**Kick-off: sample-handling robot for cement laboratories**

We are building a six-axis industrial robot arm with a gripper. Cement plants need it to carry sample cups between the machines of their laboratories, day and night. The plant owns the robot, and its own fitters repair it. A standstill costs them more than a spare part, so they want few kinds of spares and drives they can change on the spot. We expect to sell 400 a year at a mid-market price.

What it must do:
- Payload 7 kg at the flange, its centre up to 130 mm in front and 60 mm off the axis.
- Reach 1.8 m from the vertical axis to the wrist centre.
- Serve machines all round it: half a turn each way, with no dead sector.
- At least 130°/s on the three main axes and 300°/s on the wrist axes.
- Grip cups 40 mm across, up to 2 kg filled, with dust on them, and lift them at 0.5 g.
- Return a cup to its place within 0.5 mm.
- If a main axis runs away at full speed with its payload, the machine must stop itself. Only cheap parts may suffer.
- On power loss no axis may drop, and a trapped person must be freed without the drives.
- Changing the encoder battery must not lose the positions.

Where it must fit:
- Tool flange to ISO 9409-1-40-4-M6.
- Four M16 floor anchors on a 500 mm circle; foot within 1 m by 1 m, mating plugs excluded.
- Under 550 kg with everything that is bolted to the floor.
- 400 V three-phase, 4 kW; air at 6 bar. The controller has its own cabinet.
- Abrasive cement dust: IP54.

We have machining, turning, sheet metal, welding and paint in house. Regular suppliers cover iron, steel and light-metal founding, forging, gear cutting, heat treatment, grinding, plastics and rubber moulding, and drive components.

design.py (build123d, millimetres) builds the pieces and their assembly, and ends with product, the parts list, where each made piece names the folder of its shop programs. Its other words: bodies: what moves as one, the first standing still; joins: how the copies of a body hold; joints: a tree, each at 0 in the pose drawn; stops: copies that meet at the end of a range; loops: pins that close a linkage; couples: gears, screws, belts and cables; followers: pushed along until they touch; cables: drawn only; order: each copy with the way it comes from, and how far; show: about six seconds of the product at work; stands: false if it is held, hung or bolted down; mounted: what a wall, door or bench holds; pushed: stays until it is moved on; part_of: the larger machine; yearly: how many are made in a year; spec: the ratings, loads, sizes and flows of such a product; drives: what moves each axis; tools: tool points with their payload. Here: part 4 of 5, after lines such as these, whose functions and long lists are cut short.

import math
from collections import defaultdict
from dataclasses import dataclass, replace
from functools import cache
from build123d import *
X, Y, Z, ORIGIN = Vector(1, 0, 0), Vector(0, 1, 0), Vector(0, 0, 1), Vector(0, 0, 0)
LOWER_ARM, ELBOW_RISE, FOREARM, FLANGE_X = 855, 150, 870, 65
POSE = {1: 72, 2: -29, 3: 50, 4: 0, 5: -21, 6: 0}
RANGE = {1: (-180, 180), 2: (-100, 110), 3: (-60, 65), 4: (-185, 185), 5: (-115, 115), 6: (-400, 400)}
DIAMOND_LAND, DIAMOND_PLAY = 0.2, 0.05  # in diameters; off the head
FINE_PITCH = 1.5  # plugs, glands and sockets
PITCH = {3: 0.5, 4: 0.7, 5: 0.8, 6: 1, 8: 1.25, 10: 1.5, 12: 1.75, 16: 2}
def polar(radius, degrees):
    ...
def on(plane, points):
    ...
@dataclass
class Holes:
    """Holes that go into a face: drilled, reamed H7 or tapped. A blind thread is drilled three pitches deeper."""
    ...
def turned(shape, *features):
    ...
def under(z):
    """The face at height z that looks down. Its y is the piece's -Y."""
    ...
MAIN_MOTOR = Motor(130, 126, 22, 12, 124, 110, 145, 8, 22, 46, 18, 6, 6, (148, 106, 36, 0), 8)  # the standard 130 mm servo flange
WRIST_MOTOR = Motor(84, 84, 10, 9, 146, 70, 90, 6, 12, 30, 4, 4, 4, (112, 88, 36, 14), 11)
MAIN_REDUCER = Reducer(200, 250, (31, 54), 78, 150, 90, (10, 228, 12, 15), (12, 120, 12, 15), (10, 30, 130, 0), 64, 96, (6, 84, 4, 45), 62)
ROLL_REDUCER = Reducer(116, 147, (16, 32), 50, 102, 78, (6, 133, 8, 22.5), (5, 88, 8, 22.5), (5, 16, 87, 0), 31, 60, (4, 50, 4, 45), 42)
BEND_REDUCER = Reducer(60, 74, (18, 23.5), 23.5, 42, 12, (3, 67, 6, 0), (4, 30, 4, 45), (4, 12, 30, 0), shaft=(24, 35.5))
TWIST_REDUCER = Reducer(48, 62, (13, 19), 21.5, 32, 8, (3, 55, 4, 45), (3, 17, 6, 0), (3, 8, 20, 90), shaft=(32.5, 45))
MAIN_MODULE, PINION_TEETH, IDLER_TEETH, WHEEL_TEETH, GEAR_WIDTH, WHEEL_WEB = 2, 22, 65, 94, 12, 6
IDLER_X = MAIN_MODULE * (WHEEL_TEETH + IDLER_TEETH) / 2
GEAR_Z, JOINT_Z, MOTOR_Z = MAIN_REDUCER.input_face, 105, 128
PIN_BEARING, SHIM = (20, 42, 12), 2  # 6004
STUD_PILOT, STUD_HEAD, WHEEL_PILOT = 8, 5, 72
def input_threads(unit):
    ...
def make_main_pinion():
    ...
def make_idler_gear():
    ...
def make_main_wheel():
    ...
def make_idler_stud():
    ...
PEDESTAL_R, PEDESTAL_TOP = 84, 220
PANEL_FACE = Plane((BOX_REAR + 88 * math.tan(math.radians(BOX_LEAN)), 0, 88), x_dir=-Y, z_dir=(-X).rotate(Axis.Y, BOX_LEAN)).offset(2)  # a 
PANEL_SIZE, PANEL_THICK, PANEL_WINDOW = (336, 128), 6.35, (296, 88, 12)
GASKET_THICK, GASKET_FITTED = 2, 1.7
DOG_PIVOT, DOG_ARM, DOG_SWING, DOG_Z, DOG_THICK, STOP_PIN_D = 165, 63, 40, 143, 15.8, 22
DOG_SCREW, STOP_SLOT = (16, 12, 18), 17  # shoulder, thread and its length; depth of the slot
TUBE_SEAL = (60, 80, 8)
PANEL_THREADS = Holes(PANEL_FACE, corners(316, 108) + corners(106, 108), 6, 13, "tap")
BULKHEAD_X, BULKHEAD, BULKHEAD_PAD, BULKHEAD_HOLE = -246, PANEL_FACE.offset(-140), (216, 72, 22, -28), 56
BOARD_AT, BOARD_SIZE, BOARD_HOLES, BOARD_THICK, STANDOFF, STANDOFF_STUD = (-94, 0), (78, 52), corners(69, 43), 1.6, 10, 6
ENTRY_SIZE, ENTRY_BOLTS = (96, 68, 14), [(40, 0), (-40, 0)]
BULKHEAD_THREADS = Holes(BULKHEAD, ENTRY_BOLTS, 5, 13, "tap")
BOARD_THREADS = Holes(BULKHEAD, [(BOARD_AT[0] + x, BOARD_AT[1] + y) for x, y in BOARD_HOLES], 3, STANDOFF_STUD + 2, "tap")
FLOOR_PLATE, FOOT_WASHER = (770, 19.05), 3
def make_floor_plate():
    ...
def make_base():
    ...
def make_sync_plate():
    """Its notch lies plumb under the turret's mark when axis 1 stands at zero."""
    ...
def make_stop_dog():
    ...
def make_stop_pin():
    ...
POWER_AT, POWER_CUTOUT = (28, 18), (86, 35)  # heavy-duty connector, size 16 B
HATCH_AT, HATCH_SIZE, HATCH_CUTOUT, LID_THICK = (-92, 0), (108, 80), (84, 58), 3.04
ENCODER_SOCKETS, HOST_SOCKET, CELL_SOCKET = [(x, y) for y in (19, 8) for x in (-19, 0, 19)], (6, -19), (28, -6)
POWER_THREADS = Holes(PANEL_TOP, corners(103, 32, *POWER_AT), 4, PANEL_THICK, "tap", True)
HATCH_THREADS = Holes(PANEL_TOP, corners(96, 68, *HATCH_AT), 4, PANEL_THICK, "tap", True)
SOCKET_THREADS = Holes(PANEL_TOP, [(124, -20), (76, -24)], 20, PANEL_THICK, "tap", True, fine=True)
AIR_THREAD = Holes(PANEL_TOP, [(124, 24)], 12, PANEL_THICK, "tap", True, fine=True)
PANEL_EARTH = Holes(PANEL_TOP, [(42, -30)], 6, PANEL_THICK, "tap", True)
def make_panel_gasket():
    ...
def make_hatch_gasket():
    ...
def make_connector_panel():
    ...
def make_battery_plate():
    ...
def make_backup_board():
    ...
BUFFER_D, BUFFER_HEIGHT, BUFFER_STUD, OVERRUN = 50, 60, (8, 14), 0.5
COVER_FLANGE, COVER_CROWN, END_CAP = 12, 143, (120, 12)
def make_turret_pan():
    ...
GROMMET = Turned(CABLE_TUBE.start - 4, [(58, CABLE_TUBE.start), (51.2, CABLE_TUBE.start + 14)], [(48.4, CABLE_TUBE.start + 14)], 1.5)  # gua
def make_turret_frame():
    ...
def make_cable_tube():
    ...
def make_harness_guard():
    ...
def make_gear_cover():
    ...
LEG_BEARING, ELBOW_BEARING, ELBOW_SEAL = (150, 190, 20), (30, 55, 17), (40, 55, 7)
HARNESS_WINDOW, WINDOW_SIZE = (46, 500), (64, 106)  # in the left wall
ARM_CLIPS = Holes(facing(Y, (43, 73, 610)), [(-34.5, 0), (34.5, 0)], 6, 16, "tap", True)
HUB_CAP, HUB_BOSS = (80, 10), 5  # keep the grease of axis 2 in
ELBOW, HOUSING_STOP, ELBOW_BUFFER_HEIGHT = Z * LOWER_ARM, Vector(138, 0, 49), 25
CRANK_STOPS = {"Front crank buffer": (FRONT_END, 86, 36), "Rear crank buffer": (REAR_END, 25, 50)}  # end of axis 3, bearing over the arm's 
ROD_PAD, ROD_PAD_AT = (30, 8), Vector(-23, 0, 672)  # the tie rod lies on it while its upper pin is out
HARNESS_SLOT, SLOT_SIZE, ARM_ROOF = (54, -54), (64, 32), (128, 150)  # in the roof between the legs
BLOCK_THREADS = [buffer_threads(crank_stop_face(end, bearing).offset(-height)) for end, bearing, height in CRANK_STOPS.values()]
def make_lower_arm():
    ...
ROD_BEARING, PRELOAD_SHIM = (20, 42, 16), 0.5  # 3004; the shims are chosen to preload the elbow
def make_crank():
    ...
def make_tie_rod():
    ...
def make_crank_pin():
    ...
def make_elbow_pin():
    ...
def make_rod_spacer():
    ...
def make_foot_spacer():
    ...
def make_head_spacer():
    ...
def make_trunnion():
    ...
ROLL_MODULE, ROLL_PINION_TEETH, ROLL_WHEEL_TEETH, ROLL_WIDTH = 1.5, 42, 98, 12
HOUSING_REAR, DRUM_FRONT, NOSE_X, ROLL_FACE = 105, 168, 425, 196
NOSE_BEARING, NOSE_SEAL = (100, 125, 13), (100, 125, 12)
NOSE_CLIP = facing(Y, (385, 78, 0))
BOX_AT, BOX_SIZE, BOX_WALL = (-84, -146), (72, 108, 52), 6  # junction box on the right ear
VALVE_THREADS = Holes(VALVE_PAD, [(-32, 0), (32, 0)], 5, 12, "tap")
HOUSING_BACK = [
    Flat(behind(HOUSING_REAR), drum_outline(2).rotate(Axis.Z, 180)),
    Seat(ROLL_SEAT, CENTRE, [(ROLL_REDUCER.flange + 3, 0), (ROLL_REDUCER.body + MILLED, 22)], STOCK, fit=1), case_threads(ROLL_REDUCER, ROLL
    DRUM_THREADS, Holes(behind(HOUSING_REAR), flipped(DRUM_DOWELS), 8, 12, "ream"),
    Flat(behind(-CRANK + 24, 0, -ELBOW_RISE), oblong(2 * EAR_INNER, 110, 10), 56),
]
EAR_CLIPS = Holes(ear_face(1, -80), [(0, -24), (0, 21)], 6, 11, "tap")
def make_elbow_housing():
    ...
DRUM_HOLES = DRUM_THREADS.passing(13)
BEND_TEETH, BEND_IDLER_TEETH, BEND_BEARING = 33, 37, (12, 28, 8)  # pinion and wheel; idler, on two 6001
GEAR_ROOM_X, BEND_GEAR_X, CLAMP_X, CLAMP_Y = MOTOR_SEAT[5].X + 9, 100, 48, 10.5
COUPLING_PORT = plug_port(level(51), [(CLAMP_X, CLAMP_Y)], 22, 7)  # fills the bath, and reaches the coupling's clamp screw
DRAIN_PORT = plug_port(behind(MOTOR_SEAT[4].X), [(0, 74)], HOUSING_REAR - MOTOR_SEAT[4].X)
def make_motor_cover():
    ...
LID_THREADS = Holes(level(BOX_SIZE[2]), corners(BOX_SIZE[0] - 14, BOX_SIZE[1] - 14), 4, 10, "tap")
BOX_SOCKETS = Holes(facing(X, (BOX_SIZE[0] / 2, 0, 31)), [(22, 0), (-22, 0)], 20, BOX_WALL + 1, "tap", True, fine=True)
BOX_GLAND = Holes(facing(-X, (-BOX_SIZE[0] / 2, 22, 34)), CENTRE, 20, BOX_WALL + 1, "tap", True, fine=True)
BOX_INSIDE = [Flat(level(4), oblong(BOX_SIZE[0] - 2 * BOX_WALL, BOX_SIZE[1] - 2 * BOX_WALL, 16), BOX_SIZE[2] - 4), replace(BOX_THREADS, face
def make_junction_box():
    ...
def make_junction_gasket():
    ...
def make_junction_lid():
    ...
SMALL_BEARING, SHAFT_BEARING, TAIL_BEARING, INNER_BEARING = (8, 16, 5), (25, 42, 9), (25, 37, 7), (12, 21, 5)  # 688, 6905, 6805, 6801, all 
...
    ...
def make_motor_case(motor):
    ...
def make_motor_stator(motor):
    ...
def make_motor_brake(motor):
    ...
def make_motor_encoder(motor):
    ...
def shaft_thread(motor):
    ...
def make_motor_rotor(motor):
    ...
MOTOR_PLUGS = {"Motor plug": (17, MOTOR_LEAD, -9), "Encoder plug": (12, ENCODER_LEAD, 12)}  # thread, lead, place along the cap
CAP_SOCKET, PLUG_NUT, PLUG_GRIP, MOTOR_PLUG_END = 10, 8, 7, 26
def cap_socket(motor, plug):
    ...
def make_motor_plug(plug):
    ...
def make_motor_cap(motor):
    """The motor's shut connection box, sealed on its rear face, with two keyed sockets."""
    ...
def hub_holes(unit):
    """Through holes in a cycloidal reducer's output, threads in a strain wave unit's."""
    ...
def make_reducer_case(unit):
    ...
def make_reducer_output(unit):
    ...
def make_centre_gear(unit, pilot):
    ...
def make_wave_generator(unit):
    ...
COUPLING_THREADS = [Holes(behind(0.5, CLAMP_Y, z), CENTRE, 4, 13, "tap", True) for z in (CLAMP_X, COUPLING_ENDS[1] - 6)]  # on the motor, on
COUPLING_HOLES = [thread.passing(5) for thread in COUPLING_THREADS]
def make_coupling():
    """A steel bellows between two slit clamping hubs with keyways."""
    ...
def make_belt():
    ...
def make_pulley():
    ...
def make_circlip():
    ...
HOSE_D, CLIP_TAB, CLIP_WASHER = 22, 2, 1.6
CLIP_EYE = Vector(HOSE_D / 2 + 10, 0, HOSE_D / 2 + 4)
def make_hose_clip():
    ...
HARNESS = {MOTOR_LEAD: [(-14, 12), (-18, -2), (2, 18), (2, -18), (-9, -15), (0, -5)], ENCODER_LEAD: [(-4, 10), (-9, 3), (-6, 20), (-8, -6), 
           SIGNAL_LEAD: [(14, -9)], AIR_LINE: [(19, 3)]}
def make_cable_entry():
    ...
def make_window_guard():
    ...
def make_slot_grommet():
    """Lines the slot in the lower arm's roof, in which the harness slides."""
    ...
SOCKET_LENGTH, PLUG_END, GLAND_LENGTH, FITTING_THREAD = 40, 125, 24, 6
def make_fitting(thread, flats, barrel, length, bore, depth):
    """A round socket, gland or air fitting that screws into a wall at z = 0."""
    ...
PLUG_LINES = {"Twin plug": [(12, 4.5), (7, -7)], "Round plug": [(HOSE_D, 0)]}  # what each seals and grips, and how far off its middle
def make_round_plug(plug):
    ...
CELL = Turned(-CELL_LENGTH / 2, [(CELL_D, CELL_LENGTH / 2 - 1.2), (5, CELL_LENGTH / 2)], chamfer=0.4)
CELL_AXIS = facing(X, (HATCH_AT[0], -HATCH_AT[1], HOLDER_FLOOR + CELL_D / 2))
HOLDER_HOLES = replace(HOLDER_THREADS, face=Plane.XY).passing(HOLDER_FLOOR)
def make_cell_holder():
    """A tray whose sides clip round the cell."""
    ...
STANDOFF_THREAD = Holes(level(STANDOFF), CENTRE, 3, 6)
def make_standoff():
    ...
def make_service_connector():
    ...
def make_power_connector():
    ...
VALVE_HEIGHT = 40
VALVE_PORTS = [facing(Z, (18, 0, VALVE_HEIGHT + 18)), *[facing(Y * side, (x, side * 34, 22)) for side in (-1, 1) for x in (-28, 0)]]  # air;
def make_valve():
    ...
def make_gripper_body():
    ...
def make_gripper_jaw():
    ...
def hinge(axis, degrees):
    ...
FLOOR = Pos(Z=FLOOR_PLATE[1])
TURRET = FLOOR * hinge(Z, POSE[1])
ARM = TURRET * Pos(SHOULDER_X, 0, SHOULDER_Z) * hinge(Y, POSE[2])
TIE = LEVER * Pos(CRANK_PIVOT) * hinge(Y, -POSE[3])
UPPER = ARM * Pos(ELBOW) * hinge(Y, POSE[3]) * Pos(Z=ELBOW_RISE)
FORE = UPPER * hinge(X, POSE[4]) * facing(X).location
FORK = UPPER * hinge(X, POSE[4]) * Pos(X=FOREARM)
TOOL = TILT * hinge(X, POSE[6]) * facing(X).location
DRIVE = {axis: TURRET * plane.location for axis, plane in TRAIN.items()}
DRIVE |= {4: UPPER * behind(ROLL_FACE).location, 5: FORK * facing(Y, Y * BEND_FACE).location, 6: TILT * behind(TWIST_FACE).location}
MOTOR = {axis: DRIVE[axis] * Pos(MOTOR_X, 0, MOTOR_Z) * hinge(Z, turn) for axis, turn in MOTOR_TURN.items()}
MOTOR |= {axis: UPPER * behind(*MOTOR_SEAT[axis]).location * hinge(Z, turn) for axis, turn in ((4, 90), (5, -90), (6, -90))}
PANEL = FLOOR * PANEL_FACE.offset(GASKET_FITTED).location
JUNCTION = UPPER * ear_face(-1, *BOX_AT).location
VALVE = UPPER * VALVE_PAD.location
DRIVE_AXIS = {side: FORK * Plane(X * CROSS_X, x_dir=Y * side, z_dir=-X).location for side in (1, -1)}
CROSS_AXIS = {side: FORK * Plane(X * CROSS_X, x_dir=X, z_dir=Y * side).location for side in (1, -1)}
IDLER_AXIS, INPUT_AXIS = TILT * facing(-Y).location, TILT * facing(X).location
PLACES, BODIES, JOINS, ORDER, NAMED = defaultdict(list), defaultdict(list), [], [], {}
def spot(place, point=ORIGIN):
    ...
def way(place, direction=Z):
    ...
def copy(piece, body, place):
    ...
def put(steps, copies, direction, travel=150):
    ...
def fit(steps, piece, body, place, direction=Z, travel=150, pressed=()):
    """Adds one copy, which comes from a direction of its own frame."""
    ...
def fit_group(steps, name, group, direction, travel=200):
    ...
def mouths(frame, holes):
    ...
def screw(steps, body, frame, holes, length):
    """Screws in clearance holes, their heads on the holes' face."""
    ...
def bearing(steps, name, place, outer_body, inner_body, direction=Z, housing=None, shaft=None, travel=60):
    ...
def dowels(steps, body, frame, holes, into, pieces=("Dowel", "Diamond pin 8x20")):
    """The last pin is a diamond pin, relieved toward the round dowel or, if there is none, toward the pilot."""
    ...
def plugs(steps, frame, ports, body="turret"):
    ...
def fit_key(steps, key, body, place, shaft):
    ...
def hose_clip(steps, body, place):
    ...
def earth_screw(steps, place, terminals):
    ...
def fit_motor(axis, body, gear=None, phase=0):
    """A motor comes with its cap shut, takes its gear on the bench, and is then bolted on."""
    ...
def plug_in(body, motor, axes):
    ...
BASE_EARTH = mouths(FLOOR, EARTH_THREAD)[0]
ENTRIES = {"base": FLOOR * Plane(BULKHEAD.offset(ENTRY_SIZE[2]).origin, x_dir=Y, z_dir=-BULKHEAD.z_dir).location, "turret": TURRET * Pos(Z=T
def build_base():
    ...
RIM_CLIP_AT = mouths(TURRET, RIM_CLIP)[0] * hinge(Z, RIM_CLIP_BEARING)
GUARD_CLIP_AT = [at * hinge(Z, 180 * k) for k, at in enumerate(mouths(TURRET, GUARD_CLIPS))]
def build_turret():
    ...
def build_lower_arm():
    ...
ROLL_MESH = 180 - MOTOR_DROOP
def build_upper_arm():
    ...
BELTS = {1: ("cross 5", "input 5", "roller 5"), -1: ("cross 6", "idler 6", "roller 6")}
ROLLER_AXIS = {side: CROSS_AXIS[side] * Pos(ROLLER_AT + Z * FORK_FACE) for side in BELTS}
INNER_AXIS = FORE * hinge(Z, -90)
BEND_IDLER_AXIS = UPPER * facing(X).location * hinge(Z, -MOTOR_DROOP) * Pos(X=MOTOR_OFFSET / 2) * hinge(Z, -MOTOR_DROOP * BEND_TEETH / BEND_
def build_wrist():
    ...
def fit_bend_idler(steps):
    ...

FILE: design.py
def build_wrist_drives():
    bearing(ORDER, "Bearing 6805", FORE * Pos(Z=TAIL_SEAT), "input 4", "shaft 5", -Z, NAMED["wheel", 4], NAMED["outer shaft"], 90)
    fit_key(ORDER, OUTER_KEY, "shaft 5", FORE, NAMED["outer shaft"])
    NAMED["wheel", 5] = fit(ORDER, "Bend wheel", "shaft 5", FORE, -Z)
    fit(ORDER, "Wheel circlip", "shaft 5", FORE, -Z)
    fit_key(ORDER, INNER_KEY, "rotor 6", INNER_AXIS, NAMED["inner shaft"])
    coupling = fit(ORDER, "Coupling", "rotor 6", INNER_AXIS, -Z, 60)
    screw(ORDER, "rotor 6", INNER_AXIS, COUPLING_HOLES[1], 12)
    dowels(ORDER, "upper arm", UPPER, HOUSING_BACK[4], "Elbow housing-1")
    group = []
    fit(group, "Motor cover", "upper arm", UPPER)
    fit_bend_idler(group)
    plugs(group, UPPER, DRAIN_PORT, "upper arm")
    fit_group(ORDER, "motor cover", group, way(UPPER, -X), 320)
    screw(ORDER, "upper arm", UPPER, DRUM_HOLES, 25)
    fit_motor(4, "upper arm", "Roll pinion", ROLL_MESH - 90 + 180 / ROLL_PINION_TEETH)
    fit_motor(5, "upper arm", "Bend pinion", 90)
    fit_motor(6, "upper arm", phase=180)
    screw(ORDER, "rotor 6", INNER_AXIS, COUPLING_HOLES[0], 12)
    JOINS.extend([coupling, shaft, "clamp"] for shaft in (NAMED["inner shaft"], NAMED["motor", 6][1]))
    plugs(ORDER, UPPER, COUPLING_PORT, "upper arm")


BOARD = FLOOR * BULKHEAD.location * Pos(*BOARD_AT, STANDOFF)
HATCH = PANEL * Pos(Z=PANEL_THICK + GASKET_FITTED)
HOLDER = HATCH * under(0).location
CLIPS = [*[("upper arm", at * hinge(Z, -90)) for at in mouths(UPPER, EAR_CLIPS)], ("upper arm", UPPER * NOSE_CLIP.location * hinge(Z, -35)),
         ("forearm", FORE * TUBE_CLIP.location * hinge(Z, -90)), *[("lower arm", at * hinge(Z, 180 * k)) for k, at in enumerate(mouths(ARM, ARM_CLIPS))]]


def build_electrics():
    plug_in("turret", MAIN_MOTOR, (1, 2, 3))
    plug_in("upper arm", WRIST_MOTOR, (4, 5, 6))
    ORDER.append({"put": [copy("Cable entry", "base", ENTRIES["base"])], "from": way(PANEL), "travel": 200})
    screw(ORDER, "base", FLOOR, BULKHEAD_THREADS.passing(ENTRY_SIZE[2]), 25)
    earth_screw(ORDER, BASE_EARTH, 1)
    put(ORDER, [copy("Standoff", "base", at) for at in mouths(FLOOR, BOARD_THREADS)], way(BOARD))
    fit(ORDER, "Backup board", "base", BOARD)
    screw(ORDER, "base", BOARD, Holes(Plane.XY, BOARD_HOLES, 3, 0).passing(BOARD_THICK), 6)
    group, hatch = [], []
    fit(group, "Connector panel", "base", PANEL)
    fit(group, "Power connector", "base", PANEL * Pos(*POWER_AT, PANEL_THICK))
    screw(group, "base", PANEL, POWER_THREADS.passing(4), 10)
    for piece, at in zip(("Round socket", "Round socket", "Air inlet"), mouths(PANEL, SOCKET_THREADS) + mouths(PANEL, AIR_THREAD)):
        fit(group, piece, "base", at)
    earth_screw(group, PANEL * Pos(*PANEL_EARTH.at[0]) * under(0).location, 2)
    fit(hatch, "Battery plate", "base", HATCH)
    holder = fit(hatch, "Cell holder", "base", HOLDER)
    screw(hatch, "base", HOLDER, HOLDER_HOLES, 6)
    JOINS.append([fit(hatch, "Backup cell", "base", HOLDER * CELL_AXIS.location, Y, 30), holder, "snap"])
    fit(ORDER, "Panel gasket", "base", FLOOR * PANEL_FACE.location)
    fit_group(ORDER, "panel", group, way(PANEL))
    screw(ORDER, "base", FLOOR, PANEL_THREADS.passing(GASKET_FITTED + PANEL_THICK), 16)
    fit(ORDER, "Hatch gasket", "base", PANEL * Pos(Z=PANEL_THICK))
    fit_group(ORDER, "hatch", hatch, way(PANEL))
    screw(ORDER, "base", PANEL, HATCH_THREADS.passing(GASKET_FITTED + LID_THICK), 10)
    fit(ORDER, "Junction box", "upper arm", JUNCTION)
    screw(ORDER, "upper arm", JUNCTION, BOX_INSIDE[1], 16)
    for plug, at in zip(PLUG_LINES, mouths(JUNCTION, BOX_SOCKETS)):
        put(ORDER, [copy(piece, "upper arm", at) for piece in ("Round socket", plug)], way(at), 20)
    fit(ORDER, "Cable gland", "upper arm", mouths(JUNCTION, BOX_GLAND)[0], travel=40)
    fit(ORDER, "Junction gasket", "upper arm", JUNCTION * Pos(Z=BOX_SIZE[2]))
    fit(ORDER, "Junction lid", "upper arm", JUNCTION * Pos(Z=BOX_SIZE[2] + GASKET_FITTED))
    screw(ORDER, "upper arm", JUNCTION, LID_THREADS.passing(GASKET_FITTED + LID_THICK), 12)
    fit(ORDER, "Valve", "upper arm", VALVE)
    screw(ORDER, "upper arm", UPPER, VALVE_THREADS.passing(VALVE_HEIGHT), 50)
    for body, place in CLIPS:
        hose_clip(ORDER, body, place)


def build_gripper():
    stem = fit(ORDER, "Tool stem", "flange", TOOL)
    fit(ORDER, "Tool dowel", "flange", mouths(TOOL, TOOL_DOWEL)[0] * Plane(Z * STEM_DISC, x_dir=Y, z_dir=-Z).location, -Z, pressed=[stem])
    screw(ORDER, "flange", TOOL, STEM_HOLES[0], 16)
    plate = fit(ORDER, "Gripper plate", "flange", TOOL, pressed=[stem])
    fit(ORDER, "Stem pin", "flange", mouths(TOOL, PLATE_PIN_HOLE)[0] * Pos(Z=-2), travel=60, pressed=[plate, stem])
    jaws = {"left jaw": TOOL, "right jaw": TOOL * hinge(Z, 180)}
    put(ORDER, [copy("Gripper body", "flange", TOOL), *[copy("Gripper jaw", body, at) for body, at in jaws.items()]], way(TOOL))
    screw(ORDER, "flange", TOOL, PLATE_HOLES[0], 25)
    for body, at in jaws.items():
        group = []
        finger = fit(group, "Finger", body, at)
        JOINS.extend([fit(group, "Finger pad", body, at * vee_flank(side).location, travel=20), finger, "glue"] for side in (1, -1))
        fit_group(ORDER, f"finger of {body}", group, way(at, X))
        screw(ORDER, body, at, FINGER_HOLES, 16)


for build in (build_base, build_turret, build_lower_arm, build_upper_arm, build_wrist, build_wrist_drives, build_electrics, build_gripper):
    build()


def copies(piece, shape):
    return [place * shape for place in PLACES[piece]]


if __name__ == "__main__":
    assembly = Compound(children=[
        *copies("Floor plate", make_floor_plate()),  # Floor plate
        *copies("Base", make_base()),  # Base
        *copies("Stop dog", make_stop_dog()),  # Stop dog
        *copies("Stop pin", make_stop_pin()),  # Stop pin
        *copies("Turret pan", make_turret_pan()),  # Turret pan
        *copies("Main wheel", make_main_wheel()),  # Main wheel
        *copies("Turret frame", make_turret_frame()),  # Turret frame
        *copies("Idler gear", make_idler_gear()),  # Idler gear
        *copies("Idler stud", make_idler_stud()),  # Idler stud
        *copies("Cable tube", make_cable_tube()),  # Cable tube
        *copies("Harness guard", make_harness_guard()),  # Harness guard
        *copies("Main pinion", make_main_pinion()),  # Main pinion
        *copies("Lower arm", make_lower_arm()),  # Lower arm
        *copies("Crank", make_crank()),  # Crank
        *copies("Tie rod", make_tie_rod()),  # Tie rod
        *copies("Crank pin", make_crank_pin()),  # Crank pin
        *copies("Gear cover", make_gear_cover()),  # Gear cover
        *copies("Elbow housing", make_elbow_housing()),  # Elbow housing
        *copies("Trunnion", make_trunnion()),  # Trunnion
        *copies("Rod spacer", make_rod_spacer()),  # Rod spacer
        *copies("Elbow pin", make_elbow_pin()),  # Elbow pin
        *copies("Forearm tube", make_forearm_tube()),  # Forearm tube
        *copies("Roll wheel", make_roll_wheel()),  # Roll wheel
        *copies("Wrist fork", make_wrist_fork()),  # Wrist fork
        *copies("Tilt body", make_tilt_body()),  # Tilt body
        *copies("Bearing sleeve", make_bearing_sleeve()),  # Bearing sleeve
        *copies("Cross shaft", make_cross_shaft()),  # Cross shaft
        *copies("Small mitre gear", make_small_mitre_gear()),  # Small mitre gear
        *copies("Input mitre gear", make_input_mitre_gear()),  # Input mitre gear
        *copies("Tool flange", make_tool_flange()),  # Tool flange
        *copies("Large mitre gear", make_large_mitre_gear()),  # Large mitre gear
        *copies("Outer shaft", make_outer_shaft()),  # Outer shaft
        *copies("Drive mitre gear", make_drive_mitre_gear()),  # Drive mitre gear
        *copies("Inner shaft", make_inner_shaft()),  # Inner shaft
        *copies("Wrist cover", make_wrist_cover()),  # Wrist cover
        *copies("Eccentric", make_eccentric()),  # Eccentric
        *copies("Bend wheel", make_bend_wheel()),  # Bend wheel
        *copies("Bend idler", make_bend_idler()),  # Bend idler
        *copies("Bend stud", make_bend_stud()),  # Bend stud
        *copies("Bend pinion", make_bend_pinion()),  # Bend pinion
        *copies("Foot spacer", make_foot_spacer()),  # Foot spacer
        *copies("Head spacer", make_head_spacer()),  # Head spacer
        *copies("Sync plate", make_sync_plate()),  # Sync plate
        *copies("Motor cover", make_motor_cover()),  # Motor cover
        *copies("Roll pinion", make_roll_pinion()),  # Roll pinion
        *copies("Connector panel", make_connector_panel()),  # Connector panel
        *copies("Panel gasket", make_panel_gasket()),  # Panel gasket
        *copies("Hatch gasket", make_hatch_gasket()),  # Hatch gasket
        *copies("Battery plate", make_battery_plate()),  # Battery plate
        *copies("Backup board", make_backup_board()),  # Backup board
        *copies("Junction box", make_junction_box()),  # Junction box
        *copies("Junction gasket", make_junction_gasket()),  # Junction gasket
        *copies("Junction lid", make_junction_lid()),  # Junction lid
        *copies("Tool stem", make_tool_stem()),  # Tool stem
        *copies("Gripper plate", make_gripper_plate()),  # Gripper plate
        *copies("Finger", make_finger()),  # Finger
        *copies("Finger pad", make_finger_pad()),  # Finger pad
        *copies("Shoulder screw", make_shoulder_screw()),  # Shoulder screw
        *copies("Service connector", make_service_connector()),  # Service connector
        *copies("Dowel", make_dowel(8, 20)),  # Dowel
        *copies("Dowel 12x30", make_dowel(12, 30)),  # Dowel 12x30
        *copies("Diamond pin 3x8", make_diamond_pin(3, 8)),  # Diamond pin 3x8
        *copies("Diamond pin 4x12", make_diamond_pin(4, 12)),  # Diamond pin 4x12
        *copies("Diamond pin 5x16", make_diamond_pin(5, 16)),  # Diamond pin 5x16
        *copies("Diamond pin 8x20", make_diamond_pin(8, 20)),  # Diamond pin 8x20
        *copies("Diamond pin 10x30", make_diamond_pin(10, 30)),  # Diamond pin 10x30
        *copies("Diamond pin 12x30", make_diamond_pin(12, 30)),  # Diamond pin 12x30
        *copies("Grease plug", make_grease_plug()),  # Grease plug
        *copies("Main reducer input", make_centre_gear(MAIN_REDUCER, WHEEL_PILOT)),  # Main reducer input
        *copies("Main reducer output", make_reducer_output(MAIN_REDUCER)),  # Main reducer output
        *copies("Main reducer case", make_reducer_case(MAIN_REDUCER)),  # Main reducer case
        *copies("Reducer O-ring", make_o_ring()),  # Reducer O-ring
        *copies("Tube seal", make_lip_seal(*TUBE_SEAL)),  # Tube seal
        *copies("Bearing 6004 outer ring", make_outer_ring(*PIN_BEARING)),  # Bearing 6004 outer ring
        *copies("Bearing 6004 inner ring", make_inner_ring(*PIN_BEARING)),  # Bearing 6004 inner ring
        *copies("Shim", sleeve(20.1, 28, 0, SHIM)),  # Shim
        *copies("Grommet", turned(GROMMET)),  # Grommet
        *copies("Buffer", make_buffer(BUFFER_D, BUFFER_HEIGHT)),  # Buffer
        *copies("Front crank buffer", make_buffer(BUFFER_D, CRANK_STOPS["Front crank buffer"][2])),  # Front crank buffer
        *copies("Rear crank buffer", make_buffer(BUFFER_D, CRANK_STOPS["Rear crank buffer"][2])),  # Rear crank buffer
        *copies("Elbow buffer", make_buffer(BUFFER_D, ELBOW_BUFFER_HEIGHT)),  # Elbow buffer
        *copies("Rod buffer", make_buffer(*ROD_PAD)),  # Rod buffer
        *copies("Main motor case", make_motor_case(MAIN_MOTOR)),  # Main motor case
        *copies("Main motor stator", make_motor_stator(MAIN_MOTOR)),  # Main motor stator
        *copies("Main motor brake", make_motor_brake(MAIN_MOTOR)),  # Main motor brake
        *copies("Main motor encoder", make_motor_encoder(MAIN_MOTOR)),  # Main motor encoder
        *copies("Main motor cap", make_motor_cap(MAIN_MOTOR)),  # Main motor cap
        *copies("Main motor rotor", make_motor_rotor(MAIN_MOTOR)),  # Main motor rotor
        *copies("End washer M6", sleeve(6.4, 30, 0, 2)),  # End washer M6
        *copies("Leg bearing outer ring", make_outer_ring(*LEG_BEARING)),  # Leg bearing outer ring
        *copies("Leg bearing inner ring", make_inner_ring(*LEG_BEARING)),  # Leg bearing inner ring
        *copies("End washer M8", sleeve(8.4, 28, 0, 3)),  # End washer M8
        *copies("Elbow bearing outer ring", make_taper_cup()),  # Elbow bearing outer ring
        *copies("Elbow bearing inner ring", make_taper_cone()),  # Elbow bearing inner ring
        *copies("Elbow seal", make_lip_seal(*ELBOW_SEAL)),  # Elbow seal
        *copies("End cap", make_end_cap(*END_CAP)),  # End cap
        *copies("Hub cap", make_end_cap(*HUB_CAP)),  # Hub cap
        *copies("Rod bearing outer ring", make_outer_ring(*ROD_BEARING)),  # Rod bearing outer ring
        *copies("Rod bearing inner ring", make_inner_ring(*ROD_BEARING)),  # Rod bearing inner ring
        *copies("Preload shim", sleeve(30.1, 38, 0, PRELOAD_SHIM)),  # Preload shim
        *copies("Roller spacer", sleeve(8.1, 11, 0, ROLLER_SPACER)),  # Roller spacer
        *copies("Foot washer", sleeve(17, 30, 0, FOOT_WASHER)),  # Foot washer
        *copies("Roll reducer input", make_centre_gear(ROLL_REDUCER, ROLL_PILOT)),  # Roll reducer input
        *copies("Roll reducer output", make_reducer_output(ROLL_REDUCER)),  # Roll reducer output
        *copies("Roll reducer case", make_reducer_case(ROLL_REDUCER)),  # Roll reducer case
        *copies("Nose bearing outer ring", make_outer_ring(*NOSE_BEARING)),  # Nose bearing outer ring
        *copies("Nose bearing inner ring", make_inner_ring(*NOSE_BEARING)),  # Nose bearing inner ring
        *copies("Nose seal", make_lip_seal(*NOSE_SEAL)),  # Nose seal
        *copies("Bend reducer input", make_wave_generator(BEND_REDUCER)),  # Bend reducer input
        *copies("Bend reducer output", make_reducer_output(BEND_REDUCER)),  # Bend reducer output
        *copies("Bend reducer case", make_reducer_case(BEND_REDUCER)),  # Bend reducer case
        *copies("Fork bearing outer ring", make_outer_ring(*FORK_BEARING)),  # Fork bearing outer ring
        *copies("Fork bearing inner ring", make_inner_ring(*FORK_BEARING)),  # Fork bearing inner ring
        *copies("Bearing 688 outer ring", make_outer_ring(*SMALL_BEARING)),  # Bearing 688 outer ring
        *copies("Bearing 688 inner ring", make_inner_ring(*SMALL_BEARING)),  # Bearing 688 inner ring
        *copies("Twist reducer input", make_wave_generator(TWIST_REDUCER)),  # Twist reducer input
        *copies("Twist reducer output", make_reducer_output(TWIST_REDUCER)),  # Twist reducer output
        *copies("Twist reducer case", make_reducer_case(TWIST_REDUCER)),  # Twist reducer case
        *copies("Bearing 6905 outer ring", make_outer_ring(*SHAFT_BEARING)),  # Bearing 6905 outer ring
        *copies("Bearing 6905 inner ring", make_inner_ring(*SHAFT_BEARING)),  # Bearing 6905 inner ring
        *copies("Bearing 6801 outer ring", make_outer_ring(*INNER_BEARING)),  # Bearing 6801 outer ring
        *copies("Bearing 6801 inner ring", make_inner_ring(*INNER_BEARING)),  # Bearing 6801 inner ring
        *copies("Circlip", make_circlip()),  # Circlip
        *copies("Cheek pulley", make_pulley()),  # Cheek pulley
        *copies("Cheek belt", make_belt()),  # Cheek belt
        *copies("Bearing 6805 outer ring", make_outer_ring(*TAIL_BEARING)),  # Bearing 6805 outer ring
        *copies("Bearing 6805 inner ring", make_inner_ring(*TAIL_BEARING)),  # Bearing 6805 inner ring
        *copies("Bearing 698 outer ring", make_outer_ring(*ROLLER)),  # Bearing 698 outer ring
        *copies("Bearing 698 inner ring", make_inner_ring(*ROLLER)),  # Bearing 698 inner ring
        *copies("Bearing 6001 outer ring", make_outer_ring(*BEND_BEARING)),  # Bearing 6001 outer ring
        *copies("Bearing 6001 inner ring", make_inner_ring(*BEND_BEARING)),  # Bearing 6001 inner ring
        *copies("Steady bearing outer ring", make_outer_ring(*STEADY_BEARING)),  # Steady bearing outer ring
        *copies("Steady bearing inner ring", make_inner_ring(*STEADY_BEARING)),  # Steady bearing inner ring
        *copies("Wrist motor case", make_motor_case(WRIST_MOTOR)),  # Wrist motor case
        *copies("Wrist motor stator", make_motor_stator(WRIST_MOTOR)),  # Wrist motor stator
        *copies("Wrist motor brake", make_motor_brake(WRIST_MOTOR)),  # Wrist motor brake
        *copies("Wrist motor encoder", make_motor_encoder(WRIST_MOTOR)),  # Wrist motor encoder
        *copies("Wrist motor cap", make_motor_cap(WRIST_MOTOR)),  # Wrist motor cap
        *copies("Wrist motor rotor", make_motor_rotor(WRIST_MOTOR)),  # Wrist motor rotor
        *copies("End washer M4", sleeve(4.3, 16, 0, 1.5)),  # End washer M4
        *copies("Coupling", make_coupling()),  # Coupling
        *copies("Wrist seal", make_lip_seal(*WRIST_SEAL)),  # Wrist seal
        *copies("Wheel seal", make_lip_seal(*WHEEL_SEAL)),  # Wheel seal
        *copies("Tail seal", make_lip_seal(*TAIL_SEAL)),  # Tail seal
        *copies("Key 2x8", make_key(CROSS_KEY)),  # Key 2x8
        *copies("Key 3x10", make_key(OUTER_KEY)),  # Key 3x10
        *copies("Pulley circlip", make_shaft_clip(CROSS_GROOVE, 11)),  # Pulley circlip
        *copies("Wheel circlip", make_shaft_clip(OUTER_GROOVE, 30)),  # Wheel circlip
        *copies("Small shim", sleeve(12.1, 17, 0, SHIM)),  # Small shim
        *copies("Mesh spacer", sleeve(SLEEVE_D + 0.1, SLEEVE_D + 4, 0, FORK_GAP - TILT_R)),  # Mesh spacer

        *copies("Mesh shim", sleeve(8.1, 14, 0, TWIST_FACE - TWIST_REDUCER.shaft[0] - MITRE_BACK)),  # Mesh shim
        *copies("Motor plug", make_motor_plug("Motor plug")),  # Motor plug
        *copies("Encoder plug", make_motor_plug("Encoder plug")),  # Encoder plug
        *copies("Set screw M4", make_set_screw(4)),  # Set screw M4
        *copies("Grease screw", make_set_screw(6)),  # Grease screw
        *copies("Mitre pin", make_spring_pin(3, 8)),  # Mitre pin
        *copies("Stem pin", make_spring_pin(6, 40)),  # Stem pin
        *copies("Power connector", make_power_connector()),  # Power connector
        *copies("Round socket", make_fitting(20, 24, 23, SOCKET_LENGTH, 19, 12)),  # Round socket
        *copies("Air inlet", make_fitting(12, 17, 15, GLAND_LENGTH, 8, 30)),  # Air inlet
        *copies("Hose clip", make_hose_clip()),  # Hose clip
        *copies("Cable entry", make_cable_entry()),  # Cable entry
        *copies("Window guard", make_window_guard()),  # Window guard
        *copies("Slot grommet", make_slot_grommet()),  # Slot grommet
        *copies("Clip washer", sleeve(6.4, 12, 0, CLIP_WASHER)),  # Clip washer
        *copies("Cell holder", make_cell_holder()),  # Cell holder
        *copies("Backup cell", turned(CELL)),  # Backup cell
        *copies("Earth terminal", sleeve(6.4, 12, 0, 1)),  # Earth terminal
        *copies("Standoff", make_standoff()),  # Standoff
        *copies("Round plug", make_round_plug("Round plug")),  # Round plug
        *copies("Twin plug", make_round_plug("Twin plug")),  # Twin plug
        *copies("Cable gland", make_fitting(20, 24, 22, GLAND_LENGTH, 14, 30)),  # Cable gland
        *copies("Valve", make_valve()),  # Valve
        *copies("Tool dowel", make_diamond_pin(6, 16)),  # Tool dowel
        *copies("Gripper body", make_gripper_body()),  # Gripper body
        *copies("Gripper jaw", make_gripper_jaw()),  # Gripper jaw
        *copies("Screw M3x6", make_screw(3, 6)),  # Screw M3x6
        *copies("Screw M3x8", make_screw(3, 8)),  # Screw M3x8
        *copies("Screw M3x10", make_screw(3, 10)),  # Screw M3x10
        *copies("Screw M3x12", make_screw(3, 12)),  # Screw M3x12
        *copies("Screw M3x16", make_screw(3, 16)),  # Screw M3x16
        *copies("Screw M4x10", make_screw(4, 10)),  # Screw M4x10
        *copies("Screw M4x12", make_screw(4, 12)),  # Screw M4x12
        *copies("Screw M4x16", make_screw(4, 16)),  # Screw M4x16
        *copies("Screw M4x20", make_screw(4, 20)),  # Screw M4x20
        *copies("Screw M4x40", make_screw(4, 40)),  # Screw M4x40
        *copies("Screw M5x25", make_screw(5, 25)),  # Screw M5x25
        *copies("Screw M5x50", make_screw(5, 50)),  # Screw M5x50
        *copies("Screw M6x8", make_screw(6, 8)),  # Screw M6x8
        *copies("Screw M6x10", make_screw(6, 10)),  # Screw M6x10
        *copies("Screw M6x16", make_screw(6, 16)),  # Screw M6x16
        *copies("Screw M6x20", make_screw(6, 20)),  # Screw M6x20
        *copies("Screw M6x25", make_screw(6, 25)),  # Screw M6x25
        *copies("Screw M6x30", make_screw(6, 30)),  # Screw M6x30
        *copies("Screw M6x40", make_screw(6, 40)),  # Screw M6x40
        *copies("Button screw", make_button_screw()),  # Button screw
        *copies("Screw M8x25", make_screw(8, 25)),  # Screw M8x25
        *copies("Screw M8x55", make_screw(8, 55)),  # Screw M8x55
        *copies("Screw M10x25", make_screw(10, 25)),  # Screw M10x25
        *copies("Screw M10x35", make_screw(10, 35)),  # Screw M10x35
        *copies("Screw M12x80", make_screw(12, 80)),  # Screw M12x80
        *copies("Screw M16x65", make_screw(16, 65)),  # Screw M16x65
    ])

# ---------------------------------------------------------------- Product
BLUE = "#24408e paint"
IRON, DUCTILE, ALLOY, BAR = "cast iron", "ductile iron", "aluminium A356", "aluminium 6061-T6"
GEAR_STEEL, TOUGH_STEEL, SHAFT_STEEL = "case-hardening steel 16MnCr5", "alloy steel 42CrMo4", "steel C45"
# A356 is heat-treated to T6 and 42CrMo4 is bought quenched and tempered. Screws in reducers are class 12.9. Screws get thread locker, and the joint faces of gear rooms liquid gasket
MADE = [
    (IRON, BLUE, ["Base", "Turret pan", "Turret frame", "Gear cover"]),
    (DUCTILE, BLUE, ["Crank"]),
    (ALLOY, BLUE, ["Lower arm", "Tie rod", "Elbow housing", "Motor cover", "Wrist fork"]),
    (BAR, BLUE, ["Junction box", "Tilt body", "Wrist cover"]),
    (BAR, "aluminium", ["Tool stem", "Gripper plate", "Finger"]),
    ("steel DC01", BLUE, ["Battery plate", "Junction lid", "Sync plate", "Harness guard"]),
    ("mild steel S235", BLUE, ["Connector panel"]),
    ("mild steel S235", "#dccf9f paint", ["Floor plate"]),
    ("structural steel S355", BLUE, ["Forearm tube"]),
    ("structural steel S355", "zinc steel", ["Stop pin"]),
    (GEAR_STEEL, "steel", ["Main pinion", "Idler gear", "Main wheel", "Roll pinion", "Roll wheel", "Bend pinion", "Bend idler", "Bend wheel", "Small mitre gear", "Input mitre gear", "Large mitre gear", "Drive mitre gear"]),
    (TOUGH_STEEL, "blackened steel", ["Idler stud", "Bend stud", "Crank pin", "Elbow pin", "Outer shaft", "Inner shaft", "Cross shaft"]),
    (TOUGH_STEEL, BLUE, ["Trunnion"]),
    (SHAFT_STEEL, "blackened steel", ["Stop dog", "Cable tube", "Rod spacer", "Foot spacer", "Head spacer", "Bearing sleeve", "Eccentric"]),
    (SHAFT_STEEL, "zinc steel", ["Tool flange"]),
    ("rubber NBR", "black rubber", ["Panel gasket", "Hatch gasket", "Junction gasket", "Finger pad"]),
    ("FR4", "green", ["Backup board"]),
]


def threads(*tapped):
    return [{"male": False, "d": h.d, "pitch": h.pitch, "from": p, "to": p - h.face.z_dir * h.depth} for h in tapped for p in on(h.face, h.at)]


def male(d, length, pitch=FINE_PITCH):
    return [{"male": True, "d": d, "pitch": pitch, "from": ORIGIN, "to": Z * -length}]


def plug_thread(plug, face=Plane.XY, on_socket=False):
    return {"male": on_socket, "d": MOTOR_PLUGS[plug][0], "pitch": 1, "from": face.offset(CAP_SOCKET - PLUG_NUT).origin, "to": face.offset(CAP_SOCKET).origin}


def unit(name, grams, finish="steel", material="steel", **more):
    return {"bought": name, "material": material, "finish": finish, "grams": grams, **more}


def diamond_pin(d, length, grams):
    return unit(f"diamond locating dowel pin {d} p6 x {length}, head {d - DIAMOND_PLAY:g}, hardened", grams, "ground steel")


def motor_pieces(kind, name, motor, grams):
    looks = {"case": (BLUE, "aluminium"), "stator": ("copper", "steel"), "rotor": (), "brake": ("blackened steel",), "encoder": ("black plastic",), "cap": (BLUE, "aluminium")}
    pieces = {f"{kind} motor {part}": unit(name, mass, *look) for (part, look), mass in zip(looks.items(), grams)}
    pieces[f"{kind} motor rotor"]["threads"] = threads(shaft_thread(motor))
    pieces[f"{kind} motor case"]["threads"] = threads(cap_threads(motor))
    pieces[f"{kind} motor cap"]["threads"] = [plug_thread(plug, cap_socket(motor, plug), True) for plug in MOTOR_PLUGS]
    return pieces


def reducer_pieces(kind, name, reducer, grams):
    pieces = {f"{kind} reducer {part}": unit(name, mass) for part, mass in zip(("case", "output", "input"), grams)}
    part, holes = ("input", input_threads(reducer)) if reducer.bore else ("output", hub_holes(reducer))
    pieces[f"{kind} reducer {part}"]["threads"] = threads(holes)
    return pieces


def buffer(name, grams):
    return unit(f"polyurethane stop buffer {name}, stud M8", grams, "black rubber", "TPU", threads=male(*BUFFER_STUD, PITCH[BUFFER_STUD[0]]))


def rubber(name, grams, **more):
    return unit(name, grams, "black rubber", "rubber NBR", **more)


PIECES = {name: {"folder": name.lower().replace(" ", "_"), "material": material, "finish": finish} for material, finish, names in MADE for name in names}
PIECES |= {name: {"bought": "ISO4762 " + name.split()[1]} for name in PLACES if name.startswith("Screw")}
PIECES |= {f"Diamond pin {d}x{length}": diamond_pin(d, length, grams) for d, length, grams in ((3, 8, 0.4), (4, 12, 1), (5, 16, 2), (8, 20, 6.4), (10, 30, 15), (12, 30, 22))}
PIECES |= {name: {"bought": "BEARING " + name.split()[1]} for name in PLACES if name.startswith("Bearing 6")}
for name, sold_as, masses in (("Leg bearing", "thin section bearing 150 x 190 x 20, radial, C3, sealed", (800, 600)), ("Nose bearing", "thin section bearing 100 x 125 x 13, radial", (180, 130)),
                              ("Fork bearing", "thin section bearing 40 x 52 x 7, radial, sealed", (20, 14)), ("Elbow bearing", "taper roller bearing 32006, 30 x 55 x 17", (56, 114)),
                              ("Rod bearing", "double row angular contact ball bearing 3004, 20 x 42 x 16, sealed", (60, 30)),
                              ("Steady bearing", "ball bearing R1212, 12.7 x 19.05 x 3.97, sealed", (2, 1)),
                              # The idlers' bearings are tight on both rings and the 688 sit on m5 shafts, so these have C3 clearance
                              ("Bearing 6004", "ball bearing 6004, 20 x 42 x 12, C3, sealed", (48, 21)), ("Bearing 6001", "ball bearing 6001, 12 x 28 x 8, C3, sealed", (15, 7)),
                              ("Bearing 688", "ball bearing 688, 8 x 16 x 5, C3, sealed", (3, 1))):
    PIECES |= {f"{name} {ring} ring": unit(sold_as, mass, "ground steel", "bearing steel 100Cr6") for ring, mass in zip(("outer", "inner"), masses)}
PIECES |= motor_pieces("Main", "AC servo motor 400 V 1.5 kW, 130 mm flange, 7.2 N m to 2000 rpm, 21 N m peak, 4000 rpm at most, with shaft seal, 24 V brake and absolute encoder",
                       MAIN_MOTOR, (1600, 2300, 1650, 1100, 150, 400))
PIECES |= motor_pieces("Wrist", "AC servo motor 400 V 750 W, 1.6 N m, 4500 rpm, with shaft seal, 24 V brake and absolute encoder", WRIST_MOTOR, (750, 1150, 600, 450, 100, 200))
PIECES |= reducer_pieces("Main", "hollow cycloidal reducer, size 100, 36.75 to 1, 980 N m, with main bearings and seal", MAIN_REDUCER, (10000, 7200, 1100))
PIECES |= reducer_pieces("Roll", "hollow cycloidal reducer, size 10, 27 to 1, 98 N m, with main bearings, greased and sealed", ROLL_REDUCER, (1700, 2500, 400))
PIECES |= reducer_pieces("Bend", "strain wave reducer, flat unit 17 with input shaft, 50 to 1, 16 N m", BEND_REDUCER, (300, 120, 70))
PIECES |= reducer_pieces("Twist", "strain wave reducer, flat unit 14 with input shaft, 50 to 1, 5.4 N m", TWIST_REDUCER, (210, 70, 45))
PIECES |= {
    "Dowel": {"bought": "ISO2338 8x20"},
    "Dowel 12x30": {"bought": "ISO2338 12x30"},
    "Button screw": {"bought": "ISO7380 M8x16"},
    "Set screw M4": {"bought": "ISO4026 M4x6"},
    "Grease screw": {"bought": "ISO4026 M6x6"},
    "Clip washer": {"bought": "ISO7089 M6"},
    "Foot washer": {"bought": "ISO7089 M16"},
    "Mitre pin": unit("slotted pin ISO 8752 3 x 8", 0.3, "blackened steel"),
    "Stem pin": unit("slotted pin ISO 8752 6 x 40", 5.5, "blackened steel"),
    "Preload shim": unit("shim ring 30 x 38 x 0.5", 1.7),
    "Tool dowel": diamond_pin(6, 16, 3),
    "Reducer O-ring": rubber("O-ring 194 x 3", 5),
    "Shoulder screw": unit("shoulder screw 16 x 16, M12, ISO 7379, 12.9", 78, "blackened steel", threads=male(*DOG_SCREW[1:], PITCH[DOG_SCREW[1]])),
    "Grease plug": unit("screw plug DIN908 M12x1.5 with sealing ring", 12, "zinc steel", threads=male(12, 10)),
    "Shim": unit("support ring DIN988 20 x 28 x 2", 5),
    "End washer M4": unit("shaft end washer 4.3 x 16 x 1.5", 2),
    "End washer M6": unit("shaft end washer 6.4 x 30 x 2", 11),
    "End washer M8": unit("shaft end washer 8.4 x 28 x 3", 13, "zinc steel"),
    "Circlip": unit("internal circlip DIN472 42 x 1.75", 5, "blackened steel", "spring steel", flexible=True),
    "Tube seal": rubber("rotary shaft seal 60 x 80 x 8, type A", 25),
    "Wrist seal": rubber("rotary shaft seal 28 x 42 x 7, type A", 9),
    "Wheel seal": rubber("rotary shaft seal 28 x 35 x 4", 3),
    "Tail seal": rubber("rotary shaft seal 12 x 21 x 4", 2),
    "Grommet": rubber("rubber end grommet for a 51 mm bore", 9),
    "Window guard": rubber("oval rubber edge grommet 63 x 105", 18),
    "Slot grommet": rubber("oval rubber grommet 64 x 32, for a 22 mm wall", 17),
    "Elbow seal": rubber("rotary shaft seal 40 x 55 x 7, type A", 12),
    "Nose seal": rubber("rotary shaft seal 100 x 125 x 12, type A", 70),
    "End cap": unit("gearbox end cap 120 x 12, rubber-coated steel", 110, "#33383a rubber", "rubber NBR"),
    "Hub cap": rubber("gearbox end cap 80 x 10, rubber-coated steel", 45),
    "Buffer": buffer("50 x 60, 90 Shore A, 240 J at 20 kN", 170),
    "Front crank buffer": buffer("50 x 30 under a 6 mm steel cap, 95 Shore A, 190 J at 32 kN", 190),
    "Rear crank buffer": buffer("50 x 44 under a 6 mm steel cap, 95 Shore A, 280 J at 32 kN", 225),
    "Elbow buffer": buffer("50 x 25, 90 Shore A, 100 J at 20 kN", 85),
    "Rod buffer": buffer("30 x 8, 90 Shore A", 20),
    "Coupling": unit("bellows coupling 32 x 41, 10 N m, clamping hubs 12 and 10 with keyways, takes 0.2 mm offset", 60, "aluminium", "aluminium", threads=threads(*COUPLING_THREADS)),
    "Cheek belt": unit("timing belt 3 mm pitch, 6 wide, endless, 222 long, 74 teeth", 4, "black rubber", "rubber", flexible=True),
    "Cheek pulley": unit("timing pulley 3 mm pitch, 30 teeth, 6 mm belt, bore 8, keyway", 14, "aluminium", "aluminium"),
    "Key 2x8": unit("parallel key DIN 6885 2 x 2 x 8", 0.25),
    "Key 3x10": unit("parallel key DIN 6885 3 x 3 x 10", 0.7),
    "Pulley circlip": unit("external circlip DIN471 8 x 0.8", 0.2, "blackened steel", "spring steel", flexible=True),
    "Wheel circlip": unit("external circlip DIN471 25 x 1.2", 1.9, "blackened steel", "spring steel", flexible=True),
    "Small shim": unit("bearing spacer ring 12 x 17 x 2", 1.8),
    "Roller spacer": unit("bearing spacer ring 8 x 11 x 2", 0.7),
    "Mesh spacer": unit("bearing spacer ring 40 x 44 x 2, in steps of 0.05", 4),
    "Mesh shim": unit("shim ring 8 x 14 x 0.5", 0.4),
    "Hose clip": unit("rubber-lined P-clip 22 mm", 14, "zinc steel"),
    "Cable entry": unit("split cable entry frame, IP65, with gasket and a strain relief insert for 14 lines", 90, "black plastic", "PA6"),
    "Motor plug": unit("keyed power plug M17, 6 poles and earth, 630 V 14 A, IP67", 35, "black plastic", "brass", threads=[plug_thread("Motor plug")]),
    "Encoder plug": unit("keyed signal plug M12, 5 poles, IP67", 15, "black plastic", "brass", threads=[plug_thread("Encoder plug")]),
    "Round socket": unit("circular connector M23, 26 poles, socket M20x1.5 and plug", 60, "nickel", "brass", threads=male(20, FITTING_THREAD)),
    "Round plug": unit("circular connector M23, 26 poles, socket M20x1.5 and plug", 110, "nickel", "brass"),  # with a conduit adapter
    "Twin plug": unit("circular connector M23, 26 poles, socket M20x1.5 and plug", 110, "nickel", "brass"),  # with a two-hole seal
    "Cable gland": unit("brass cable gland M20x1.5", 35, "nickel", "brass", threads=male(20, FITTING_THREAD)),
    "Air inlet": unit("bulkhead air fitting M12x1.5 for 8 mm tube", 20, "brass", "brass", threads=male(12, FITTING_THREAD)),
    "Service connector": unit("brake release connector M20x1.5, 8 poles, 24 V, with hood", 90, "#cfc6ae plastic", "PA6", threads=male(20, 8)),
    "Power connector": unit("heavy-duty connector size 16 B, 40 poles and earth, 500 V 16 A, with gasket", 240, "grey paint", "aluminium"),
    "Earth terminal": unit("ring terminal M6, bare", 0.7, "tin", "copper"),
    "Backup cell": unit("primary lithium backup battery ER14505, size AA, 3.6 V", 18, "black plastic"),
    "Cell holder": unit("battery holder clip 1 x AA, with 400 mm lead and keyed plug", 8, "black plastic", "PP"),
    "Standoff": unit("hexagon standoff M3 x 10, male and female", 2, "brass", "brass", threads=threads(STANDOFF_THREAD) + male(3, STANDOFF_STUD, PITCH[3])),
    "Valve": unit("pneumatic solenoid valve 5/2 on a terminal base, 24 V DC 2 W", 380, "#3a3834 paint", "aluminium"),
    "Gripper body": unit("parallel gripper air cylinder, 32 mm bore, 14 mm stroke, 160 N a jaw at 6 bar", 600, "aluminium", "aluminium", threads=threads(GRIPPER_THREADS)),
    "Gripper jaw": unit("parallel gripper air cylinder, 32 mm bore, 14 mm stroke, 160 N a jaw at 6 bar", 50, threads=threads(JAW_THREADS)),
}


def joint(name, parent, body, place, direction=Z, at=ORIGIN, **more):
    return {"name": name, "type": "hinge", "on": parent, "moves": body, "at": spot(place, at), "axis": way(place, direction), **more}


def spinner(body, parent, place, at=ORIGIN):
    return joint(body, parent, body, place, Z, at)


def couple(follows, drive, between, **more):
    return {"follows": follows, "drive": drive, "between": between, **more}


LINKS = ["base", "turret", "lower arm", "upper arm", "forearm", "wrist", "flange"]
AXES = {1: (TURRET, Z, Z * PEDESTAL_TOP), 2: (ARM, Y), 3: (ARM, Y, ELBOW), 4: (UPPER, X, X * ROLL_FACE), 5: (FORK, Y), 6: (TOOL, Z, Z * TWIST_FACE)}
RATIO = {1: 36.75, 2: 36.75, 3: -36.75, 4: 27, 5: -50, 6: 50}
JOINTS = [joint(f"axis {k}", LINKS[k - 1], LINKS[k], *AXES[k], range=[end - POSE[k] for end in RANGE[k]]) for k in AXES]
JOINTS += [
    joint("crank", "turret", "crank", ARM, Y), joint("tie rod", "upper arm", "tie rod", TIE, Y, ELBOW),
    joint("stop dog", "base", "stop dog", FLOOR * Pos(DOG_PIVOT, 0, DOG_Z), range=[-DOG_SWING, DOG_SWING]),
    spinner("input 4", "upper arm", DRIVE[4]), spinner("rotor 4", "upper arm", MOTOR[4]),
    spinner("input 5", "forearm", DRIVE[5]), spinner("cross 5", "forearm", CROSS_AXIS[1]), spinner("shaft 5", "forearm", DRIVE_AXIS[1]), spinner("rotor 5", "upper arm", MOTOR[5]),
    spinner("idler 5", "upper arm", BEND_IDLER_AXIS * under(BEND_GEAR_X).location), *[spinner(BELTS[side][2], "forearm", at, Z * ROLLER_Z) for side, at in ROLLER_AXIS.items()],
    spinner("input 6", "wrist", DRIVE[6]), spinner("idler 6", "wrist", IDLER_AXIS), spinner("cross 6", "forearm", CROSS_AXIS[-1]), spinner("rotor 6", "forearm", DRIVE_AXIS[-1]),
    *[joint(body, "flange", body, TOOL, X * side, Z * JAW_Z, type="slide", range=[-JAW_STROKE, 0]) for body, side in (("left jaw", 1), ("right jaw", -1))],
]
COUPLES = [couple(f"input {k}", "crank" if k == 3 else f"axis {k}", NAMED["reducer", k], ratio=RATIO[k], unit=True) for k in AXES]
for k in (1, 2, 3):
    JOINTS += [spinner(f"input {k}", "turret", DRIVE[k], Z * GEAR_Z), spinner(f"idler {k}", "turret", DRIVE[k], (IDLER_X, 0, GEAR_Z)), spinner(f"rotor {k}", "turret", MOTOR[k])]
    COUPLES += [couple(f"idler {k}", f"input {k}", [NAMED["idler", k], NAMED["wheel", k]], ratio=-WHEEL_TEETH / IDLER_TEETH),
                couple(f"rotor {k}", f"idler {k}", [NAMED["pinion", k], NAMED["idler", k]], ratio=-IDLER_TEETH / PINION_TEETH)]
# Axis 4 also turns the wrist against both drive shafts, and axis 5 rolls the mitres of axis 6. The controller cancels both: motor 5 and its idler run along with axis 4.
COUPLES += [
    couple("rotor 4", "input 4", [NAMED["pinion", 4], NAMED["wheel", 4]], ratio=-ROLL_WHEEL_TEETH / ROLL_PINION_TEETH),
    couple("cross 5", "input 5", [NAMED["pulley", "cross 5"], NAMED["pulley", "input 5"]], belt=NAMED["belt", 1]),
    couple("shaft 5", "cross 5", [NAMED["mitre", "shaft 5"], NAMED["mitre", "cross 5"]], ratio=-1),
    couple("idler 5", "shaft 5", [NAMED["idler", 5], NAMED["wheel", 5]], ratio=-BEND_TEETH / BEND_IDLER_TEETH),
    couple("rotor 5", "idler 5", [NAMED["pinion", 5], NAMED["idler", 5]], ratio=-BEND_IDLER_TEETH / BEND_TEETH),
    *[couple(roller, cross, [NAMED["pulley", roller], NAMED["pulley", cross]], belt=NAMED["belt", side], crossed=True) for side, (cross, _, roller) in BELTS.items()],
    couple("idler 6", "input 6", [NAMED["mitre", "idler 6"], NAMED["mitre", "input 6"]], ratio=1),
    couple("cross 6", "idler 6", [NAMED["pulley", "cross 6"], NAMED["pulley", "idler 6"]], belt=NAMED["belt", -1]),
    couple("rotor 6", "cross 6", [NAMED["mitre", "rotor 6"], NAMED["mitre", "cross 6"]], ratio=-1),
]
# Axes 1 to 3: 7.2 N m x 157 x 0.85; full speed, held for a second or two, is 3926 rpm. Axis 4: 1.6 N m x 63 x 0.8, at 3780 rpm. Axes 5 and 6: what their reducers bear.
# The drivers limit the peaks: axes 1 and 2 to what their reducers bear, axis 3 to what the tie rod's bearings do.
# 2 x 160 N on its pads hold 166 N at a friction of 0.5, and 100 N when dust brings it down to 0.3.
RATINGS = {1: (960, 1900, 150), 2: (960, 1900, 150), 3: (960, 1150, 150), 4: (80, 240, 360), 5: (16, 34, 360), 6: (5.4, 18, 450)}  # rated, peak, speed
PASSES = {3: "axis 2", 5: "axis 4", 6: "axis 4"}  # the parallel bar and the drive shafts pass another axis; drive 6 passes axis 5 too
DRIVES = [{"joint": f"axis {k}", "by": NAMED["motor", k], "rated": rated, "peak": peak, "speed": speed, "brake": True} | ({"with": PASSES[k]} if k in PASSES else {})
          for k, (rated, peak, speed) in RATINGS.items()]
DRIVES += [{"joint": jaw, "by": ["Gripper body-1", f"Gripper jaw-{k}"], "rated": 160, "peak": 160, "speed": 100} for k, jaw in enumerate(("left jaw", "right jaw"), 1)]


# ---------------------------------------------------------------- Cables
FRAMES = {"base": FLOOR, "turret": TURRET, "lower arm": ARM, "upper arm": UPPER, "forearm": UPPER * hinge(X, POSE[4])}
# The harness lies in a greased slack loop under the base's ribs (x, y, bearing), and is untwisted with axis 1 at zero.
# Each line is free for 1.3 to 1.5 m between the entries, so the half turn each way makes 140 degrees a metre at most; the leads are torsion cable for 180
SLACK_LOOP, LOOP_Z = [(-152, -80, -70), (0, -185, 0), (185, 0, 90), (85, 195, 180), (0, 105, 270)], 27


def via(body, *points):
    return [[body, spot(FRAMES[body], p), None] for p in points]


def heading(body, point, direction, place=None):
    place = FRAMES[body] if place is None else place
    return [[body, spot(place, point), way(place, Vector(direction)).normalized()]]


def lay(stations, radius=0, angle=0):
    """A smooth run through the stations, or beside them at that place in their bundle."""
    run, across = [], way(TURRET, Y)
    for k, (body, point, along) in enumerate(stations):
        if along is None:
            along = ((stations[k + 1][1] - point).normalized() + (point - stations[k - 1][1]).normalized()).normalized()
        across, beside = (across - along * across.dot(along)).normalized(), polar(radius, angle)
        run.append([body, point + across * beside.X + along.cross(across) * beside.Y, along])
    return run


def cable(d, finish, stations):
    return {"d": d, "finish": finish, "through": lay(stations)}


def behind_panel(at, depth=0, direction=-Z):
    return heading("base", (*at, -depth), direction, PANEL)


def on_board(at, direction=Z):
    return heading("base", (*at, BOARD_THICK + 1), direction, BOARD)


def through_entry(body, x, y):
    return [station for z in (0, ENTRY_SIZE[2]) for station in heading(body, (x, y, z), Z, ENTRIES[body])]


def in_box(*points):
    """Points in the connector box: across and up the panel, and behind it."""
    return [["base", spot(PANEL, (x, y, -depth)), None] for x, y, depth in points]


def up_the_tube(d, k=0):
    """The way of a line from the base's cable entry, round the slack loop, to the turret's."""
    x, y = HARNESS[d][k]
    loop = [station for *at, bearing in SLACK_LOOP for station in heading("base", Vector(*at, LOOP_Z + y) + polar(x, bearing + 90), polar(1, bearing))]
    return through_entry("base", x, y) + loop + heading("base", (x, y, LOOP_Z + SLACK_LOOP[-1][1]), Z) + through_entry("turret", x, y)


def through_clip(k, direction):
    return heading(CLIPS[k][0], CLIP_EYE, direction, CLIPS[k][1])


def up_the_arm(k):
    """The way of a bundle behind the guard, through the slot and the hollow of the lower arm, out of its window, and from clip to clip past axis 3."""
    side, (x, z) = 12 * (2 * k - 1), HARNESS_WINDOW
    slot = [station for height in ARM_ROOF for station in heading("lower arm", (HARNESS_SLOT[0] + side, HARNESS_SLOT[1] - 2.5, height), Z)]
    return (through_entry("turret", 9, side)[1:] + heading("turret", CLIP_EYE, (0, 1 - 2 * k, -0.04), GUARD_CLIP_AT[k]) + slot
            + via("lower arm", (84 + side, -46, 270), (58 + side, -6, 390)) + heading("lower arm", (x + side, 74, z - 7), (0, 1, 1.5)) + through_clip(4 + k, Y * (2 * k - 1))
            + via("lower arm", (70 + side, 128, 720)) + heading("upper arm", (12, 134, -ELBOW_RISE + 14 - 1.2 * side), -X) + through_clip(k, -Y))


def into_motor(axis, plug):
    body, motor = ("turret", MAIN_MOTOR) if axis < 4 else ("upper arm", WRIST_MOTOR)
    return [station for z in (MOTOR_PLUG_END, MOTOR_PLUG_END - PLUG_GRIP) for station in heading(body, Z * z, -Z, MOTOR[axis] * cap_socket(motor, plug).location)]


def into_valve(k, direction=-Z):
    return heading("upper arm", ORIGIN, direction, VALVE * VALVE_PORTS[k].location)


def from_plug(plug, line, stations):
    d, x = PLUG_LINES[plug][line]
    return cable(d, "black rubber", heading("upper arm", (x, 0, PLUG_END - 6), Z, PLACES[plug][0]) + stations)


def motor_leads(axis):
    """Power and brake from the power connector, the encoder's lead from the backup board."""
    starts = behind_panel((POWER_AT[0] + 12 * (axis - 3.5), POWER_AT[1]), 13), on_board(ENCODER_SOCKETS[axis - 1])
    for start, (plug, (_, d, _)), beside, in_bundle in zip(starts, MOTOR_PLUGS.items(), (2.3, -5), ((5.9, 120 * axis), (8.7, 120 * axis + 60))):
        trunk = up_the_tube(d, axis - 1) + (lay(up_the_arm(0), *in_bundle)[1:] if axis > 3 else [])
        end = into_motor(axis, plug)
        branch = lay(trunk + MOTOR_WAYS[axis] + end, beside)[len(trunk):-len(end)]
        yield cable(d, {4: "#55565a rubber", 5: "black rubber", 6: "black rubber"}.get(axis, "#2c4a9a rubber"), start + trunk + branch + end)


# The arches over the deck keep 30 mm or more from its middle, where the tie rod comes down when the arm leans back
MOTOR_WAYS = {
    1: via("turret", (-34, 38, 410), (-100, 46, 452), (-175, 56, 420), (-240, 56, 385), (-306, 52, 410), (-296, 52, 474)),
    2: via("turret", (-40, 30, 430), (-116, 38, 480), (-196, 38, 432), (-232, 38, 340)) + heading("turret", CLIP_EYE, Y, RIM_CLIP_AT)
    + via("turret", (-206, -96, 282), (-170, -166, 286), (-120, -270, 305), (-148, -340, 365), (-124, -360, 410)),
    3: via("turret", (-22, 40, 402), (-70, 76, 412), (-90, 130, 398), (-96, 230, 395), (-126, 305, 415), (-102, 353, 424)),
    4: via("upper arm", (-155, 115, -103), (-215, 75, -92), (-228, 0, -95), (-208, -90, -95), (-170, -170, -78), (-134, -218, -57), (-92, -214, -42)),
    5: via("upper arm", (-145, 124, -104), (-192, 160, -80), (-182, 212, -35), (-128, 214, -16)),
    6: via("upper arm", (-150, 120, -108), (-208, 128, -72), (-206, 139, -12), (-162, 118, 14)),
}
SERVICE_WAY = up_the_arm(1) + via("upper arm", (-155, 120, -148), (-218, 80, -135), (-232, 0, -124)) + heading("upper arm", (-218, -80, -122), (0.4, -1, 0))
AIR_WAY = [(-160, -160, -98), (-70, -176, -96), (35, -178, -80), (120, -176, -15), (180, -120, 75), (205, -50, 128), (265, -8, 172), (325, 0, 200)]
CELL_WAY = [(-80, 14, 32), (-140, 18, 36), (-160, -8, 48), (-128, -24, 44), (-96, -10, 54), (-126, 8, 66), (-154, -12, 80), (-122, -26, 88), (-78, -10, 98)]  # lets the battery plate come 200 mm out
EARTH_SCREW = PANEL_EARTH.at[0]
